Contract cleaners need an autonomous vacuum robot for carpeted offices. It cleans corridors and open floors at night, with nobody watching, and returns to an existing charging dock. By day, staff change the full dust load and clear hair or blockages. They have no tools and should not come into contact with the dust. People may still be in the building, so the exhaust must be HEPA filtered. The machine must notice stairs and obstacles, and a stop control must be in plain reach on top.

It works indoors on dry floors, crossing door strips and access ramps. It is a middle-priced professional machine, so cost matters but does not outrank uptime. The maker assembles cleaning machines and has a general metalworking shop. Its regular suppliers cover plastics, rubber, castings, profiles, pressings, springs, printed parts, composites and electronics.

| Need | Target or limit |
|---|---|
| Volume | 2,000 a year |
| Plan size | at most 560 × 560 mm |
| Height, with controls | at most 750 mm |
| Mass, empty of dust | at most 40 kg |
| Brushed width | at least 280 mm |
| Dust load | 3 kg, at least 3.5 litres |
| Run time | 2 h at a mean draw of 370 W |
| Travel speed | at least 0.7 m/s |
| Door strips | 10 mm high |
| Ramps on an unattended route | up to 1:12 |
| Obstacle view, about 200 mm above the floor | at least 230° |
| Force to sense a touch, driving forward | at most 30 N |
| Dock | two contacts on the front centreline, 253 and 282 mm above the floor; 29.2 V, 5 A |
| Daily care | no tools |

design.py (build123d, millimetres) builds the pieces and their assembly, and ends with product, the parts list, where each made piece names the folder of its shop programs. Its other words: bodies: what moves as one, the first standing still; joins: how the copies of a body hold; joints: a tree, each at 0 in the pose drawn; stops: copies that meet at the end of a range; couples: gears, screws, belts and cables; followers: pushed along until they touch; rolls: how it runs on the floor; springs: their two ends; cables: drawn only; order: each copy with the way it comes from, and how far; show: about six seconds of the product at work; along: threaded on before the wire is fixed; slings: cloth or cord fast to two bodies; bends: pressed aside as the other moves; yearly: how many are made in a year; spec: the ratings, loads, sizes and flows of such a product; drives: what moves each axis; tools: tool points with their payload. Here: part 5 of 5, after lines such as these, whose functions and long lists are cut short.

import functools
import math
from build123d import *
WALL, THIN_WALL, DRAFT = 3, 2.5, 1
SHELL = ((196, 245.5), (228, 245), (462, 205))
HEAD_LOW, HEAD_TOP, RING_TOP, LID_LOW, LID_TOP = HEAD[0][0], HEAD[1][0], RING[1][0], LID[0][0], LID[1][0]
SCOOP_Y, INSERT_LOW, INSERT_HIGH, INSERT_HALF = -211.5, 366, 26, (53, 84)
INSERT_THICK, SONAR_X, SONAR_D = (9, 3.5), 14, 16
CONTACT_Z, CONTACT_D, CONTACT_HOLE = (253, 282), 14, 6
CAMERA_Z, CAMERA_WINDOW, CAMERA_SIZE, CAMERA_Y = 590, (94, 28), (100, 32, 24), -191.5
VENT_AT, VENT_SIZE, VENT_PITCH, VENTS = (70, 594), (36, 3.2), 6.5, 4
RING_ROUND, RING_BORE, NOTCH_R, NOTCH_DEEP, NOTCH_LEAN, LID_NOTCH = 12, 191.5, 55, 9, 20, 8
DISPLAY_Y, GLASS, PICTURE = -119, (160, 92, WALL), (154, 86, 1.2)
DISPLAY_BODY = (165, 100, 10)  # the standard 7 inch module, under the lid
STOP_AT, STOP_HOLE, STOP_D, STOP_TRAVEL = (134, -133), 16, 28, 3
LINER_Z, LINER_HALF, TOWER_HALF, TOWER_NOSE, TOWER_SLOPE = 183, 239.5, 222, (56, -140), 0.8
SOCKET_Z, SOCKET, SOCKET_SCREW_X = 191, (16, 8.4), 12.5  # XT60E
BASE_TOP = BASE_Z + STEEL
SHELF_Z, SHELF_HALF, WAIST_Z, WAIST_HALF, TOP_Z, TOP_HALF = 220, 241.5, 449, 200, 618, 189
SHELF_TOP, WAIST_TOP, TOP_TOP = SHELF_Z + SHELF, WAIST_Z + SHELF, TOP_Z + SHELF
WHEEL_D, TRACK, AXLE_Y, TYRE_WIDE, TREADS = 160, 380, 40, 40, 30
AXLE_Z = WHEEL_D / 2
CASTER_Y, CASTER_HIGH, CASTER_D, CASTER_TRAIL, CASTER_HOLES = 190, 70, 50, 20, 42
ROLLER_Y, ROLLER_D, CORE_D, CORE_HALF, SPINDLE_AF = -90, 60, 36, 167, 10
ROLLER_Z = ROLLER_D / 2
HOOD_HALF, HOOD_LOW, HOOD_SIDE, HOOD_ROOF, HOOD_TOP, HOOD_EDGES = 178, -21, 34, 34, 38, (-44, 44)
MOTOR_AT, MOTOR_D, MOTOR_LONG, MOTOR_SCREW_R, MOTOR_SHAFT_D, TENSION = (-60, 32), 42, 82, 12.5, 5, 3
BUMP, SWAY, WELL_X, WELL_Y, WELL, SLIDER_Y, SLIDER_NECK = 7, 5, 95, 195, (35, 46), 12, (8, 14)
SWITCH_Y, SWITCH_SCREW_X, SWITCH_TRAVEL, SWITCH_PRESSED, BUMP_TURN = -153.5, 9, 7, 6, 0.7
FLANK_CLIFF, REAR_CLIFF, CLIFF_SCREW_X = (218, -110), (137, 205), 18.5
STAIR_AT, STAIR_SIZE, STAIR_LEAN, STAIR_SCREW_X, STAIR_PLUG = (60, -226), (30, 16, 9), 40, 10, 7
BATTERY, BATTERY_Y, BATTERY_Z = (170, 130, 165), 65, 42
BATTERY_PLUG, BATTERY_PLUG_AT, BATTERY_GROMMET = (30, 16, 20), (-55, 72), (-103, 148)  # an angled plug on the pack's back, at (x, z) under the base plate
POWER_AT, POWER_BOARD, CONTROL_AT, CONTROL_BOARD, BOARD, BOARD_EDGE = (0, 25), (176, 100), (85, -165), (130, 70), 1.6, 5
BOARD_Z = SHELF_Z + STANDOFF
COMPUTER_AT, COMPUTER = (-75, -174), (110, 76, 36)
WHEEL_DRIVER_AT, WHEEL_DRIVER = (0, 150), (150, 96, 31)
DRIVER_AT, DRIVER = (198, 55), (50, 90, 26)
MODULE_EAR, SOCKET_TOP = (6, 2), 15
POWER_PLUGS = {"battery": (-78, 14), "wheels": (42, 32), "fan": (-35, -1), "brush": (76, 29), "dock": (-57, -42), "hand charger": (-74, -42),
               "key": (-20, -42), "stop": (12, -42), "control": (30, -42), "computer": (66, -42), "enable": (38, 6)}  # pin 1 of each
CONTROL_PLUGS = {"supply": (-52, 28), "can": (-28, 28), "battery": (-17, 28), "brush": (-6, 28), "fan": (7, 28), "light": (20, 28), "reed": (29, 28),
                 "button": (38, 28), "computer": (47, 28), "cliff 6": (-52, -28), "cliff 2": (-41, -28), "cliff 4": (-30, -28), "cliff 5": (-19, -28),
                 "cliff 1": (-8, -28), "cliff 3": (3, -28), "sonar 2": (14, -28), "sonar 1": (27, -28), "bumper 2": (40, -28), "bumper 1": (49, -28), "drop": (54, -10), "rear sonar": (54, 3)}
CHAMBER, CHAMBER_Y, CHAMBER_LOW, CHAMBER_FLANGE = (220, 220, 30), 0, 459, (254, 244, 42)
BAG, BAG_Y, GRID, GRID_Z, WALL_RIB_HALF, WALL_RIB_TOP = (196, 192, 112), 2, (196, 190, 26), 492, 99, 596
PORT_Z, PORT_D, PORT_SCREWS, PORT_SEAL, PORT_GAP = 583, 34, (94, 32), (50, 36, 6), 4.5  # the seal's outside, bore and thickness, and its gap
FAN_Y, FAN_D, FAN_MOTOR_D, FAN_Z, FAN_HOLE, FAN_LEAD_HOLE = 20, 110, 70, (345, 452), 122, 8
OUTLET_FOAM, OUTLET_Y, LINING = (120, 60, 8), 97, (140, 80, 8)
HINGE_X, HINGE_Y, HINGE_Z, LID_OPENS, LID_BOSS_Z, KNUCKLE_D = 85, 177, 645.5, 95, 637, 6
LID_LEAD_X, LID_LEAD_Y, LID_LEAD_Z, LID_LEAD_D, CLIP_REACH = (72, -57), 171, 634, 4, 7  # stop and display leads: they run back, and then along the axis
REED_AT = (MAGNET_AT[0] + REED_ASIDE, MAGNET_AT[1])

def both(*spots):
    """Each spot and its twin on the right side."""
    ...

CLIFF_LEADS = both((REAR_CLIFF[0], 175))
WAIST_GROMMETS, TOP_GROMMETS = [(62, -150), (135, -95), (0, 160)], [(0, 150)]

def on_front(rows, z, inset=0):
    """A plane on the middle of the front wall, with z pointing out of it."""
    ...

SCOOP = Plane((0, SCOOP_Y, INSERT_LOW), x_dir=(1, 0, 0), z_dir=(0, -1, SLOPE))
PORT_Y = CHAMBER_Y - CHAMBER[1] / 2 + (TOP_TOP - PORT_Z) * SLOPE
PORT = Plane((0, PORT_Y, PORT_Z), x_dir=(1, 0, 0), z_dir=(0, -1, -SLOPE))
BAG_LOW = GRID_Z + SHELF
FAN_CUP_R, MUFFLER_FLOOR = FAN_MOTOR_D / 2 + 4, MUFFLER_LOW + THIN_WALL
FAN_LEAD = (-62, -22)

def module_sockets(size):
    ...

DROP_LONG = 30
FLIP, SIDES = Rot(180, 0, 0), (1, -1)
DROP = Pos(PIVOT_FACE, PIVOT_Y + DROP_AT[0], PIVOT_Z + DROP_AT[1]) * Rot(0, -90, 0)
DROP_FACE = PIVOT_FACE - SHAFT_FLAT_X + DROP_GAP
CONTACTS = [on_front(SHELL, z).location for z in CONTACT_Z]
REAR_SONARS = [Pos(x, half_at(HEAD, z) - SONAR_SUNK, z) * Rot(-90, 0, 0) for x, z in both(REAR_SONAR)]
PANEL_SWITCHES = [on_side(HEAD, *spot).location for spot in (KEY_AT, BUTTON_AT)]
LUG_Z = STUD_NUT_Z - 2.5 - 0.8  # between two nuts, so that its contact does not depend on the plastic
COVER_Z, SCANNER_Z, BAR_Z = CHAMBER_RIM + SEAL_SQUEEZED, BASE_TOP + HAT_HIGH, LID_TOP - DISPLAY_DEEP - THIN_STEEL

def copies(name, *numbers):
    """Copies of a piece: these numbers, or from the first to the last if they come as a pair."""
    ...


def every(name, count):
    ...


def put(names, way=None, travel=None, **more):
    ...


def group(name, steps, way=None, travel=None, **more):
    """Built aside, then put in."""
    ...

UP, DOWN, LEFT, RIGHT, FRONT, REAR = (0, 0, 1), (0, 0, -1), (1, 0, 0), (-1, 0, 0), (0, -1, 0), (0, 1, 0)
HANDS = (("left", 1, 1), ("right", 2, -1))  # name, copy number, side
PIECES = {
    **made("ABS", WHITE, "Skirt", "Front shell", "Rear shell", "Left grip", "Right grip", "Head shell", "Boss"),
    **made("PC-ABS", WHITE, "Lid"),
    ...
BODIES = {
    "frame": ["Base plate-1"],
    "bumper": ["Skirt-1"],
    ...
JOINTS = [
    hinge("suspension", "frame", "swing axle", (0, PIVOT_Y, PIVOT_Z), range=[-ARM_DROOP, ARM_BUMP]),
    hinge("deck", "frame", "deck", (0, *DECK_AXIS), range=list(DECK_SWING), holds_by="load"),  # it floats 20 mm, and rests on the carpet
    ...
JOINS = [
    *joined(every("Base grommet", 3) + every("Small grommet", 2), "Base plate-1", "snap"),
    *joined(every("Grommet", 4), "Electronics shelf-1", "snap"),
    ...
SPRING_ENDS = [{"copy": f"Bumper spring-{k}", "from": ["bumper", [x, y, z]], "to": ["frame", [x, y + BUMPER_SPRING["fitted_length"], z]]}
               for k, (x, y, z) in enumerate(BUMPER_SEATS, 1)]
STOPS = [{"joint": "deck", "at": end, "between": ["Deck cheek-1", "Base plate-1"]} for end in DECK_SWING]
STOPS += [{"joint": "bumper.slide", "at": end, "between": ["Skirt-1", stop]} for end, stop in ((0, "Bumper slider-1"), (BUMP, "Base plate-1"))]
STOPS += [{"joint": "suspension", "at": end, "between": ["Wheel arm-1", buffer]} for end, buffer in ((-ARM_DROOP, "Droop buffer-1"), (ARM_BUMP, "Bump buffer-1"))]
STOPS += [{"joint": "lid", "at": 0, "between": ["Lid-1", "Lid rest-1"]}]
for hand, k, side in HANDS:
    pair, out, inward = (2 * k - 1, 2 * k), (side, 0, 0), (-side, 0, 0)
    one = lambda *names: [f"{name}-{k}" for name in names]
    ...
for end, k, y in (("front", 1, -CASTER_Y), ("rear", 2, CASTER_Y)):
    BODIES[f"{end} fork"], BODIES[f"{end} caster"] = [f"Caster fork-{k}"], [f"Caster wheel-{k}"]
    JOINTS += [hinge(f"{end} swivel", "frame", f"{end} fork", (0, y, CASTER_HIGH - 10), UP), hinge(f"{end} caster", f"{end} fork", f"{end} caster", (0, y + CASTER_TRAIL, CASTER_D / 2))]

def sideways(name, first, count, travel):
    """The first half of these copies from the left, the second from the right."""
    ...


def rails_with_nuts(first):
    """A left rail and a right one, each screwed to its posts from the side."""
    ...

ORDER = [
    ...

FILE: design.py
    *(put(f"Rail-{k}", path=[[side * 2, 0, 0], [0, 0, 60], [side * 100, 0, 0]]) for _, k, side in HANDS), *sideways("Rail screw", 1, 4, 110), put(every("Shelf screw", 4), UP, 420),
    put("Hose-1", UP, 560), put("Hose clip-1", UP, 200), *rails_with_nuts(3),
    *group("waist", [
        put("Waist plate-1"), put(every("Waist nut", 4) + copies("Grommet", (5, 7)), UP, 20), put(copies("Waist nut", (5, 10)), DOWN, 20),
        *group("muffler", [
            put("Muffler-1"), put("Lead grommet-1", DOWN, 20), put(every("Lining", 2) + ["Outlet foam-1", "Fan cup-1", "Muffler seal-1"], UP, 130),
            put(["Fan-1", "Fan rotor-1", "Impeller-1"], UP, 130), put("Fan gasket-1", UP, 30), put("Inlet seal-1", UP, 30)], DOWN, 50),
        put(every("Muffler screw", 4), DOWN, 170)], UP, 340),
    put(copies("Shelf screw", (5, 8)), UP, 200),
    put("Riser-1", UP, 200), put(every("Riser screw", 2), UP, 200),  # in the open, with a hand on the hose's cuff
    *group("riser seal", [put("Riser seal-1"), put("Hose clip-2", DOWN, 30)], UP, 200),
    *group("front shell", [
        put("Front shell-1"), *group("sensor insert", [put("Sensor insert-1"), put(every("Ultrasonic sensor", 2), SCOOP.z_dir, 20)], SCOOP.z_dir, 50),
        put(every("Charging contact", 2), on_front(SHELL, CONTACT_Z[0]).z_dir, 30),
        *(put(every(name, 2), -on_front(SHELL, CONTACT_Z[0]).z_dir, 290) for name in ("Stud washer", "Stud nut", "Cable lug", "Contact nut"))], FRONT, 290),
    put(every("Shell screw", 4), UP, 200),
    *rails_with_nuts(5),
    *group("head", [
        put("Top plate-1"), put(every("Top nut", 20) + every("Hinge stay", 2), DOWN, 30),
        put(every("Stay screw", 4) + every("Anchor screw", 2) + ["Grommet-8", "Reed switch-1"], UP, 20),
        put("Head shell-1", UP, 170), put(copies("Ultrasonic sensor", 3, 4), REAR, 20), put("Neck ring-1", DOWN, 170), put("Speaker-1", path=[[-10, 0, 0], [0, 0, -170]]),
        *(put(name, place.z_axis.direction, 40) for name, place in zip(("Key switch-1", "Start button-1"), PANEL_SWITCHES)),
        *(put(f"Switch nut-{k}", path=[list(place.z_axis.direction * -40), [0, 0, -130]]) for k, place in enumerate(PANEL_SWITCHES, 1)),
        *group("light ring", [put("Light ring-1"), put("Light strip-1", DOWN, 20), put(every("Lid rest", 4), UP, 30)], UP, 30),
        put(every("Ring sleeve", 12), UP, 40), put(every("Ring screw", 12), UP, 40),
        *group("camera", [put("Camera bracket-1"), put(copies("Top nut", 21, 22), DOWN, 50), put("Depth camera-1", FRONT, 20), put(every("Camera screw", 2), REAR, 40)],
               path=[[0, 12, 0], [0, 0, -180]]),
        put(every("Camera bracket screw", 2), UP, 40)], UP, 220),
    put(copies("Shelf screw", (9, 12)), UP, 40),
    *group("dust chamber", [
        put("Dust chamber-1"), *group("inlet elbow", [put("Inlet elbow-1"), put("Port seal-1", -PORT.z_dir, 20), put("Elbow plug-1", PORT.y_dir, 20)], PORT.z_dir, 30),
        *group("collar holder", [put("Collar holder-1"), put(every("Holder nut", 4), -PORT.z_dir, 20)], path=[list(PORT.z_dir * -20), [0, 0, 90]]),
        put(every("Elbow screw", 4), PORT.z_dir, 30)], UP, 240),
    put(every("Chamber screw", 4), UP, 40), *group("filter", [put("Exhaust filter-1"), put("Filter seal-1", DOWN, 20)], UP, 200),
    put("Foam filter-1", UP, 200), put("Bag grid-1", UP, 190), put("Dust bag-1", PORT.y_dir, 190),
    *group("chamber cover", [put("Chamber cover-1"), put("Chamber seal-1", DOWN, 30), put("Relief valve-1", UP, 30)], UP, 50), put(every("Cover screw", 2), UP, 40),
    *group("lid", [
        put("Lid-1"), put("Lid magnet-1", DOWN, 20), put(["Display-1", "Display panel-1"], DOWN, 30), put(["Display bar-1", *every("Lead clip", 6)], DOWN, 20),
        *(put([f"Hinge foot-{k}", f"Hinge leaf-{k}"], DOWN, 30) for k in (1, 2)), put(every("Lid screw", 12) + every("Check screw", 2) + every("Display screw", 2), DOWN, 40),
        put(["Stop switch-1", "Stop mushroom-1"], UP, 50), put("Stop nut-1", DOWN, 50)], UP, 50),
    put(every("Hinge screw", 4), path=[[0, 0, -220], [0, 120, 0]]),
    put(every("Check strap", 2), in_place="threaded"),  # with the lid open, its keyholes go over the heads of its screws, which are then drawn tight
    put("Dark band-1", FRONT, 290), put("Hatch cover-1", REAR, 80),
    *sideways("Boss spacer", 1, 2, 110), *sideways("Boss", 1, 2, 90), *sideways("Boss screw", 1, 2, 120), *sideways("Boss cap", 1, 2, 50),
    put("Left grip-1", LEFT, 60), put("Right grip-1", RIGHT, 60), *sideways("Grip washer", 1, 4, 90), *sideways("Grip screw", 1, 4, 90), put("Rear shell-1", REAR, 260),
    put(every("Rear screw", 2), REAR, 30),
]


def lead(d, finish, *corners, body="frame", riding=0, loop=False):
    """A cable along straight runs with round bends. Its first bends, as many as riding, move with body; with loop, the next one starts in a clip there and hangs free."""
    points = [Vector(corner) for corner in corners]
    ways = [(b - a).normalized() for a, b in zip(points, points[1:])]
    through = [(body, points[0], ways[0])]
    for k, (point, before, after) in enumerate(zip(points[1:], ways, ways[1:])):
        reach = 3.4 * d * math.tan(math.radians(before.get_angle(after)) / 2)
        carrier, start, end = body if k < riding else "frame", (point - before * reach, before), (point + after * reach, after)
        through += [(body, *start)] if loop and k == riding else [(carrier, *start), (carrier, *end)]
    through.append(("frame", points[-1], ways[-1]))
    return {"d": d, "finish": finish, "through": [[name, [round(v, 2) for v in point], [round(v, 3) for v in way]] for name, point, way in through]}


def plug(board_at, plugs, name, shift):
    return (board_at[0] + plugs[name][0] + shift[0], board_at[1] + plugs[name][1] + shift[1], BOARD_Z + BOARD)


def power(name, shift=(2, 0)):
    return plug(POWER_AT, POWER_PLUGS, name, shift)


def control(name, shift=1):
    return plug(CONTROL_AT, CONTROL_PLUGS, name, (shift, 0))


def sockets(size, centre, turn=1):
    return [(centre[0] + turn * x, centre[1] + turn * y, SHELF_TOP + SOCKET_TOP) for x, y in module_sockets(size)]


def drop(end, z, *by):
    """Runs at height z past these spots, and comes down on its socket."""
    return [*((x, y, z) for x, y in by), (end[0], end[1], z), end]


def link(d, finish, start, end, z, *by):
    return lead(d, finish, start, *drop(end, z, start[:2], *by))


def riser(spot, low, end, z, *by):
    """Up or down through the grommets at spot, then across to its socket."""
    return [(*spot, low), *drop(end, z, spot, *by)]


def lid_loop(x, side):
    """Back along the lid to its last clip, which lies under the axis, and on in a loose loop to the grommet: 110 of lead, of which the open lid takes 65."""
    return [(x - side * inward, y, LID_LEAD_Z) for inward, y in ((0, LID_LEAD_Y), (35, LID_LEAD_Y), (35, 124), (62.3, 124))]


RED, DARK, PALE = "red rubber", "black rubber", "grey rubber"
TO_COMPUTER, TO_WHEELS = sockets(COMPUTER, COMPUTER_AT, -1), sockets(WHEEL_DRIVER, WHEEL_DRIVER_AT)
TO_BRUSH, TO_FAN = (sockets(DRIVER, centre) for centre in both(DRIVER_AT))
LUGS = [tuple((place * Pos(17, 0, LUG_Z - 1.2)).position) for place in CONTACTS]
SONARS = [tuple((SCOOP.location * Pos(x, INSERT_HIGH / 2, -4.9)).position) for x in (SONAR_X, -SONAR_X)]
REAR_EYES = [tuple((place * Pos(0, 0, -4.9)).position) for place in REAR_SONARS]
KEY_LEAD, BUTTON_LEAD = (tuple((place * Pos(0, 0, -22)).position) for place in PANEL_SWITCHES)
PACK_LEADS = [(BATTERY_PLUG_AT[0] - BATTERY_PLUG[0] / 2, BATTERY_Y + (BATTERY[1] + BATTERY_PLUG[1]) / 2, BATTERY_PLUG_AT[1] + z) for z in (-6.5, -1, 6)]  # minus, plus and CAN
STOP_LOOP, DISPLAY_LOOP = (lid_loop(x, side) for x, side in zip(LID_LEAD_X, SIDES))
DROP_LEAD = tuple((DROP * Pos(0, 0, DROP_FACE + DROP_LONG)).position)

# Rails, all from the pack (25.6 V, 30 Ah, 50 A fuse inside) through the power board; every cable is:
#   MOTOR 25.6 V, 11 A (27 for two seconds), 30 A fuse, behind two 30 A stop relays in series: wheel driver 8 A (20 peak); brush driver 3 A (7 peak), 7.5 A fuse.
#   FAN 25.6 V, 10 A, 15 A fuse, behind a 16 A stop relay of its own, so that the coasting blower cannot feed the wheels: fan driver.
#   KEY 25.6 V, 1.7 A, 3 A fuse, behind the key switch: the relays' coils (through the stop button's contacts), 12 V converter, control board, light strip, drop sensor,
#     and the wheel driver's logic and gate drive.
#   12 V 5 A, of which 2.2 are used: computer, which feeds display, camera, scanner and speaker, each from its own socket.  5 V 1 A and 3.3 V on the control board: sensors and controller.
#   CHARGE 29.2 V 5 A, 10 A fuse: from the front contacts or the rear socket through ideal diodes, so both are dead to the touch.
# The pack's lead is two single cores of 6 mm2, and the wheel driver's a thin-wall cable of 2 x 4 mm2, to suit their fuses.
# Each contact of the stop button is also wired to an enable input of the wheel driver, which then brakes without software.
# The same lead carries the driver's logic supply, so that it goes on braking when the stop relays have opened.
# The hub motors roll freely when off, so that the robot can be pushed: it has no parking brake, and works unattended only on floors up to 1:25.
# Each motor's cable holds its three phases and its Hall or encoder wires, and ends on its driver.
# The control board reads cliff, stair and drop sensors, bumper switches, ultrasonic sensors, reed switch and start button, and commands the drivers.
# It reads the MOTOR rail, the stop button and both charging inputs too, and has charge, current and temperature from the pack by CAN.
# Every lead ends in a keyed plug, and is tied to the hole beside each grommet; plugs and ties are not drawn
CABLES = [
    lead(5, DARK, PACK_LEADS[0], (-108, 145, PACK_LEADS[0][2]), (-108, 145, 165), *riser((-106, 84), 165, power("battery", (0, 0)), 284)),
    lead(5, RED, PACK_LEADS[1], (-102.5, 145, PACK_LEADS[1][2]), (-102.5, 145, 165), *riser((-100.5, 83.5), 165, power("battery", (0, 7.2)), 279)),
    lead(2.5, PALE, PACK_LEADS[2], (-96, 145, PACK_LEADS[2][2]), (-96, 145, 175), *riser((-96, 77), 175, control("battery"), 254, (-92, -5), (-40, -118), (30, -118))),
    link(8, RED, power("wheels", (0, 3.6)), TO_WHEELS[3], 278),
    link(5, RED, power("fan", (0, -2.5)), TO_FAN[2], 291),
    link(4, RED, power("enable", (5, 0)), TO_WHEELS[2], 264),
    link(4, RED, power("brush", (0, 2.5)), TO_BRUSH[0], 268),
    link(3.5, RED, power("computer"), TO_COMPUTER[0], 272, (36, -128)),
    link(4, RED, power("control"), control("supply"), 264),
    *(lead(3, finish, lug, (lug[0] + 14, lug[1], lug[2]), (lug[0] + 14, -205, lug[2]), (31 + k * 4, -170, z), *drop(power("dock", (5 * k, 0)), z, (31 + k * 4, -55 + 4 * k)))
      for k, (lug, finish, z) in enumerate(zip(LUGS, (DARK, RED), (255, 284)))),
    lead(4, RED, (0, TOWER_HALF - 10, SOCKET_Z), (0, 170, SOCKET_Z), (-111, 170, SOCKET_Z), *riser((-111, 79), SOCKET_Z, power("hand charger"), 262)),
    lead(3, RED, KEY_LEAD, (158, KEY_LEAD[1] - 1, KEY_LEAD[2]), (156, -55, KEY_LEAD[2]), *riser((141, -95), KEY_LEAD[2], power("key"), 296, (60, -60))),
    lead(LID_LEAD_D, RED, (STOP_AT[0], STOP_AT[1] + 8, LID_LEAD_Z), (STOP_AT[0], -62, LID_LEAD_Z), (LID_LEAD_X[0], -62, LID_LEAD_Z), *STOP_LOOP,
         *riser((STOP_LOOP[-1][0], 155), LID_LEAD_Z, power("stop"), 296), body="lid", riding=3, loop=True),

    # Each wheel's lead is threaded through the axle with its contacts crimped on, and the plug's housing is clipped on afterwards
    *(lead(5, DARK, (side * (TRACK / 2 + 2), AXLE_Y + 29, AXLE_Z), (side * (TRACK / 2 + 2), AXLE_Y, AXLE_Z), (side * 93, AXLE_Y, AXLE_Z), (side * 96, -21, 54), (side * 96, -21, 160),
           *riser((side * 101, 70), 160, TO_WHEELS[5 * (side > 0)], 272), body="swing axle", riding=2) for side in SIDES),
    lead(5, DARK, (HOOD_HALF - MOTOR_LONG, ROLLER_Y + MOTOR_AT[0], 76), (70, ROLLER_Y + MOTOR_AT[0], 76), (70, -112, 92), (70, -112, 165),
         *riser((105, -35), 165, TO_BRUSH[1], 282, (120, -5)), body="deck", riding=1),
    lead(5, DARK, (-29, 0.4, FAN_Z[0] + 15), *riser(FAN_LEAD, FAN_Z[0] + 15, TO_FAN[1], 282, (-120, -5))),
    link(3, PALE, control("can"), TO_WHEELS[4], 266, (88, -60), (88, 70)),
    link(3, PALE, control("brush"), TO_BRUSH[2], 274, (180, -75)),
    link(3, PALE, control("fan"), TO_FAN[0], 290, (40, -122), (-180, -80)),
    link(3, PALE, control("computer"), TO_COMPUTER[1], 280),

    lead(3, DARK, (0, 25 - CASTER_Y, SCANNER_Z + 7), (0, -148, SCANNER_Z + 7), (-60, -115, 172), *riser((-106, -35), 172, TO_COMPUTER[4], 268)),

    lead(4, DARK, (CAMERA_SIZE[0] / 2, CAMERA_Y + 16, CAMERA_Z), (68, CAMERA_Y + 16, CAMERA_Z), (68, CAMERA_Y + 16, 550), *riser(WAIST_GROMMETS[0], 500, TO_COMPUTER[3], 300)),
    lead(LID_LEAD_D, DARK, (LID_LEAD_X[1], DISPLAY_Y + DISPLAY_BODY[1] / 2, 640), (LID_LEAD_X[1], -62, LID_LEAD_Z), *DISPLAY_LOOP,
         *riser((DISPLAY_LOOP[-1][0], 156), LID_LEAD_Z, TO_COMPUTER[2], 297, (-88, 150), (-88, -100)), body="lid", riding=2, loop=True),
    *(lead(1.5, finish, (180, VENT_AT[0] - 1, z), (163, VENT_AT[0] - 2, z), (159, -55, z), *riser((135 + k * 2, -89), z, TO_COMPUTER[5], 305 + k * 2, (40, -124)))
      for k, (finish, z) in enumerate(((RED, 589), (DARK, 592)))),
    lead(2.5, PALE, BUTTON_LEAD, (152, BUTTON_LEAD[1] - 1.5, BUTTON_LEAD[2]), (162, -45, BUTTON_LEAD[2]), *riser((133, -101), BUTTON_LEAD[2], control("button"), 288)),
    *(lead(1.5, finish, (x, RING_BORE + WALL, HEAD_TOP + 1.9), *riser((x, 151), HEAD_TOP + 1.9, control("light", 1 + x), 292 - x, (88 + x, 150), (88 + x, -100)))
      for finish, x in ((RED, -1), (DARK, 1))),
    lead(2, PALE, (REED_AT[0], REED_AT[1] + 6, TOP_TOP + 3), (-152, 141, TOP_TOP + 3), (-70, 141, TOP_TOP + 3), (-30, 141, 628),
         *riser((-7, 152), 628, control("reed"), 288, (92, 150), (92, -100))),
    *(lead(2.5, PALE, sonar, (sonar[0], -188, sonar[2]), *riser((sonar[0], -188), 330, control(f"sonar {k}"), 268 + 6 * k)[1:]) for k, sonar in enumerate(SONARS, 1)),
    # The two rear sensors share one plug
    *(lead(2.5, PALE, eye, (eye[0], 168, eye[2]), *riser((side * 3, 168), eye[2], plug(CONTROL_AT, CONTROL_PLUGS, "rear sonar", (0, 5 * k)), 320 - 6 * k, (96, 150), (96, -100)))
      for k, (eye, side) in enumerate(zip(REAR_EYES, SIDES))),
    lead(2, PALE, DROP_LEAD, (78, *DROP_LEAD[1:]), (78, -35, 106), (102, -39, 106), *riser((102, -39), 170, control("drop", 0), 270)[1:]),
]
for _, k, side in HANDS:
    detour = [(-60, -122), (30, -122)] * (side < 0)
    CABLES += [
        lead(2.5, PALE, (side * (FLANK_CLIFF[0] - 6.5), FLANK_CLIFF[1], 112), (side * 110, FLANK_CLIFF[1], 112), (side * 110, FLANK_CLIFF[1], 145),
             *riser((side * 108, -29), 145, control(f"cliff {k}"), 276, *detour)),
        lead(2.5, PALE, (side * REAR_CLIFF[0], REAR_CLIFF[1] - 6.5, 110), (*CLIFF_LEADS[k - 1], 110), (*CLIFF_LEADS[k - 1], 150), (side * 118, 155, 150),
             *riser((side * 110, 71), 150, control(f"cliff {k + 2}"), 286, *detour)),
        link(2.5, PALE, (*both(STAIR_AT)[k - 1], SHELF_Z + 6), control(f"cliff {k + 4}"), 266),
        lead(2.5, PALE, (side * WELL_X, SWITCH_Y + 10, BASE_TOP + 5), (side * WELL_X, -125, BASE_TOP + 5), *riser((side * 104, -23), 150, control(f"bumper {k}"), 264, *detour))]

product = {
    "name": "Autonomous carpet vacuum robot",
    "yearly": 2000,
    "pieces": PIECES,
    "bodies": BODIES,
    "joins": JOINS,
    "joints": JOINTS,
    "stops": STOPS,
    "springs": SPRING_ENDS,
    "couples": [{"follows": "brush rotor", "drive": "roller", "between": ["Motor pulley-1", "Roller pulley-1"], "belt": "Belt-1"}],
    "followers": [{"joint": f"{hand} switch", "between": [f"Switch pin-{k}", "Skirt-1"], "toward": -1} for hand, k, _ in HANDS],
    "slings": [[strap, "frame", "lid"] for strap in every("Check strap", 2)],
    "bends": [["Hose-1", "Hose spigot-1"]],  # the hose's cuff grips the spigot too, and its ribs give as the deck floats
    "rolls": {"along": list(FRONT), "wheels": [["left wheel", "Tyre-1"], ["right wheel", "Tyre-2"], ["front caster", "Caster wheel-1"], ["rear caster", "Caster wheel-2"]]},
    "drives": [
        *({"joint": f"{hand} wheel", "by": [f"Wheel stator-{k}", f"Wheel rotor-{k}"], "rated": 4, "peak": 10, "speed": 570} for hand, k, _ in HANDS),
        {"joint": "roller", "by": ["Brush motor-1", "Brush rotor-1"], "rated": 0.5, "peak": 1.2, "speed": 8000},
        {"joint": "fan", "by": ["Fan-1", "Fan rotor-1"], "rated": 0.09, "peak": 0.12, "speed": 132000}],
    "tools": [{"on": "Dust chamber-1", "at": [0, BAG_Y, BAG_LOW + 60], "payload_kg": 3}],
    "cables": CABLES,
    "order": ORDER,
    "show": [
        {"light": True, "seconds": 0.4},
        {"move": {"roll": 500, "roller": 2160, "fan": 3600}, "seconds": 2.4, "steady": True},
        {"move": {"bumper.slide": BUMP}, "seconds": 0.2},
        {"move": {"bumper.slide": 0, "roll": 0, "roller": 3600, "fan": 6120}, "seconds": 1.6},
        {"move": {"lid": LID_OPENS}, "seconds": 1},
        {"move": {"lid": 0}, "seconds": 0.9}],
    "spec": {"size": [507, 498, 668.5], "grams": 35000, "volts": 25.6, "watts": 370, "run_hours": 2, "flows": [
        {"of": "air", "in": [0, ROLLER_Y, ROLLER_Z + HOOD_TOP - 2], "out": [0, PORT_Y + 2, PORT_Z], "bore": 28},  # from the brush into the bag
        {"of": "air", "in": [0, FAN_Y + 6, CHAMBER_LOW + WALL / 2], "out": [14, OUTLET_Y, MUFFLER_FLOOR + OUTLET_FOAM[2] + 3], "bore": 3}]},  # from the filter to the outlet's foam
}
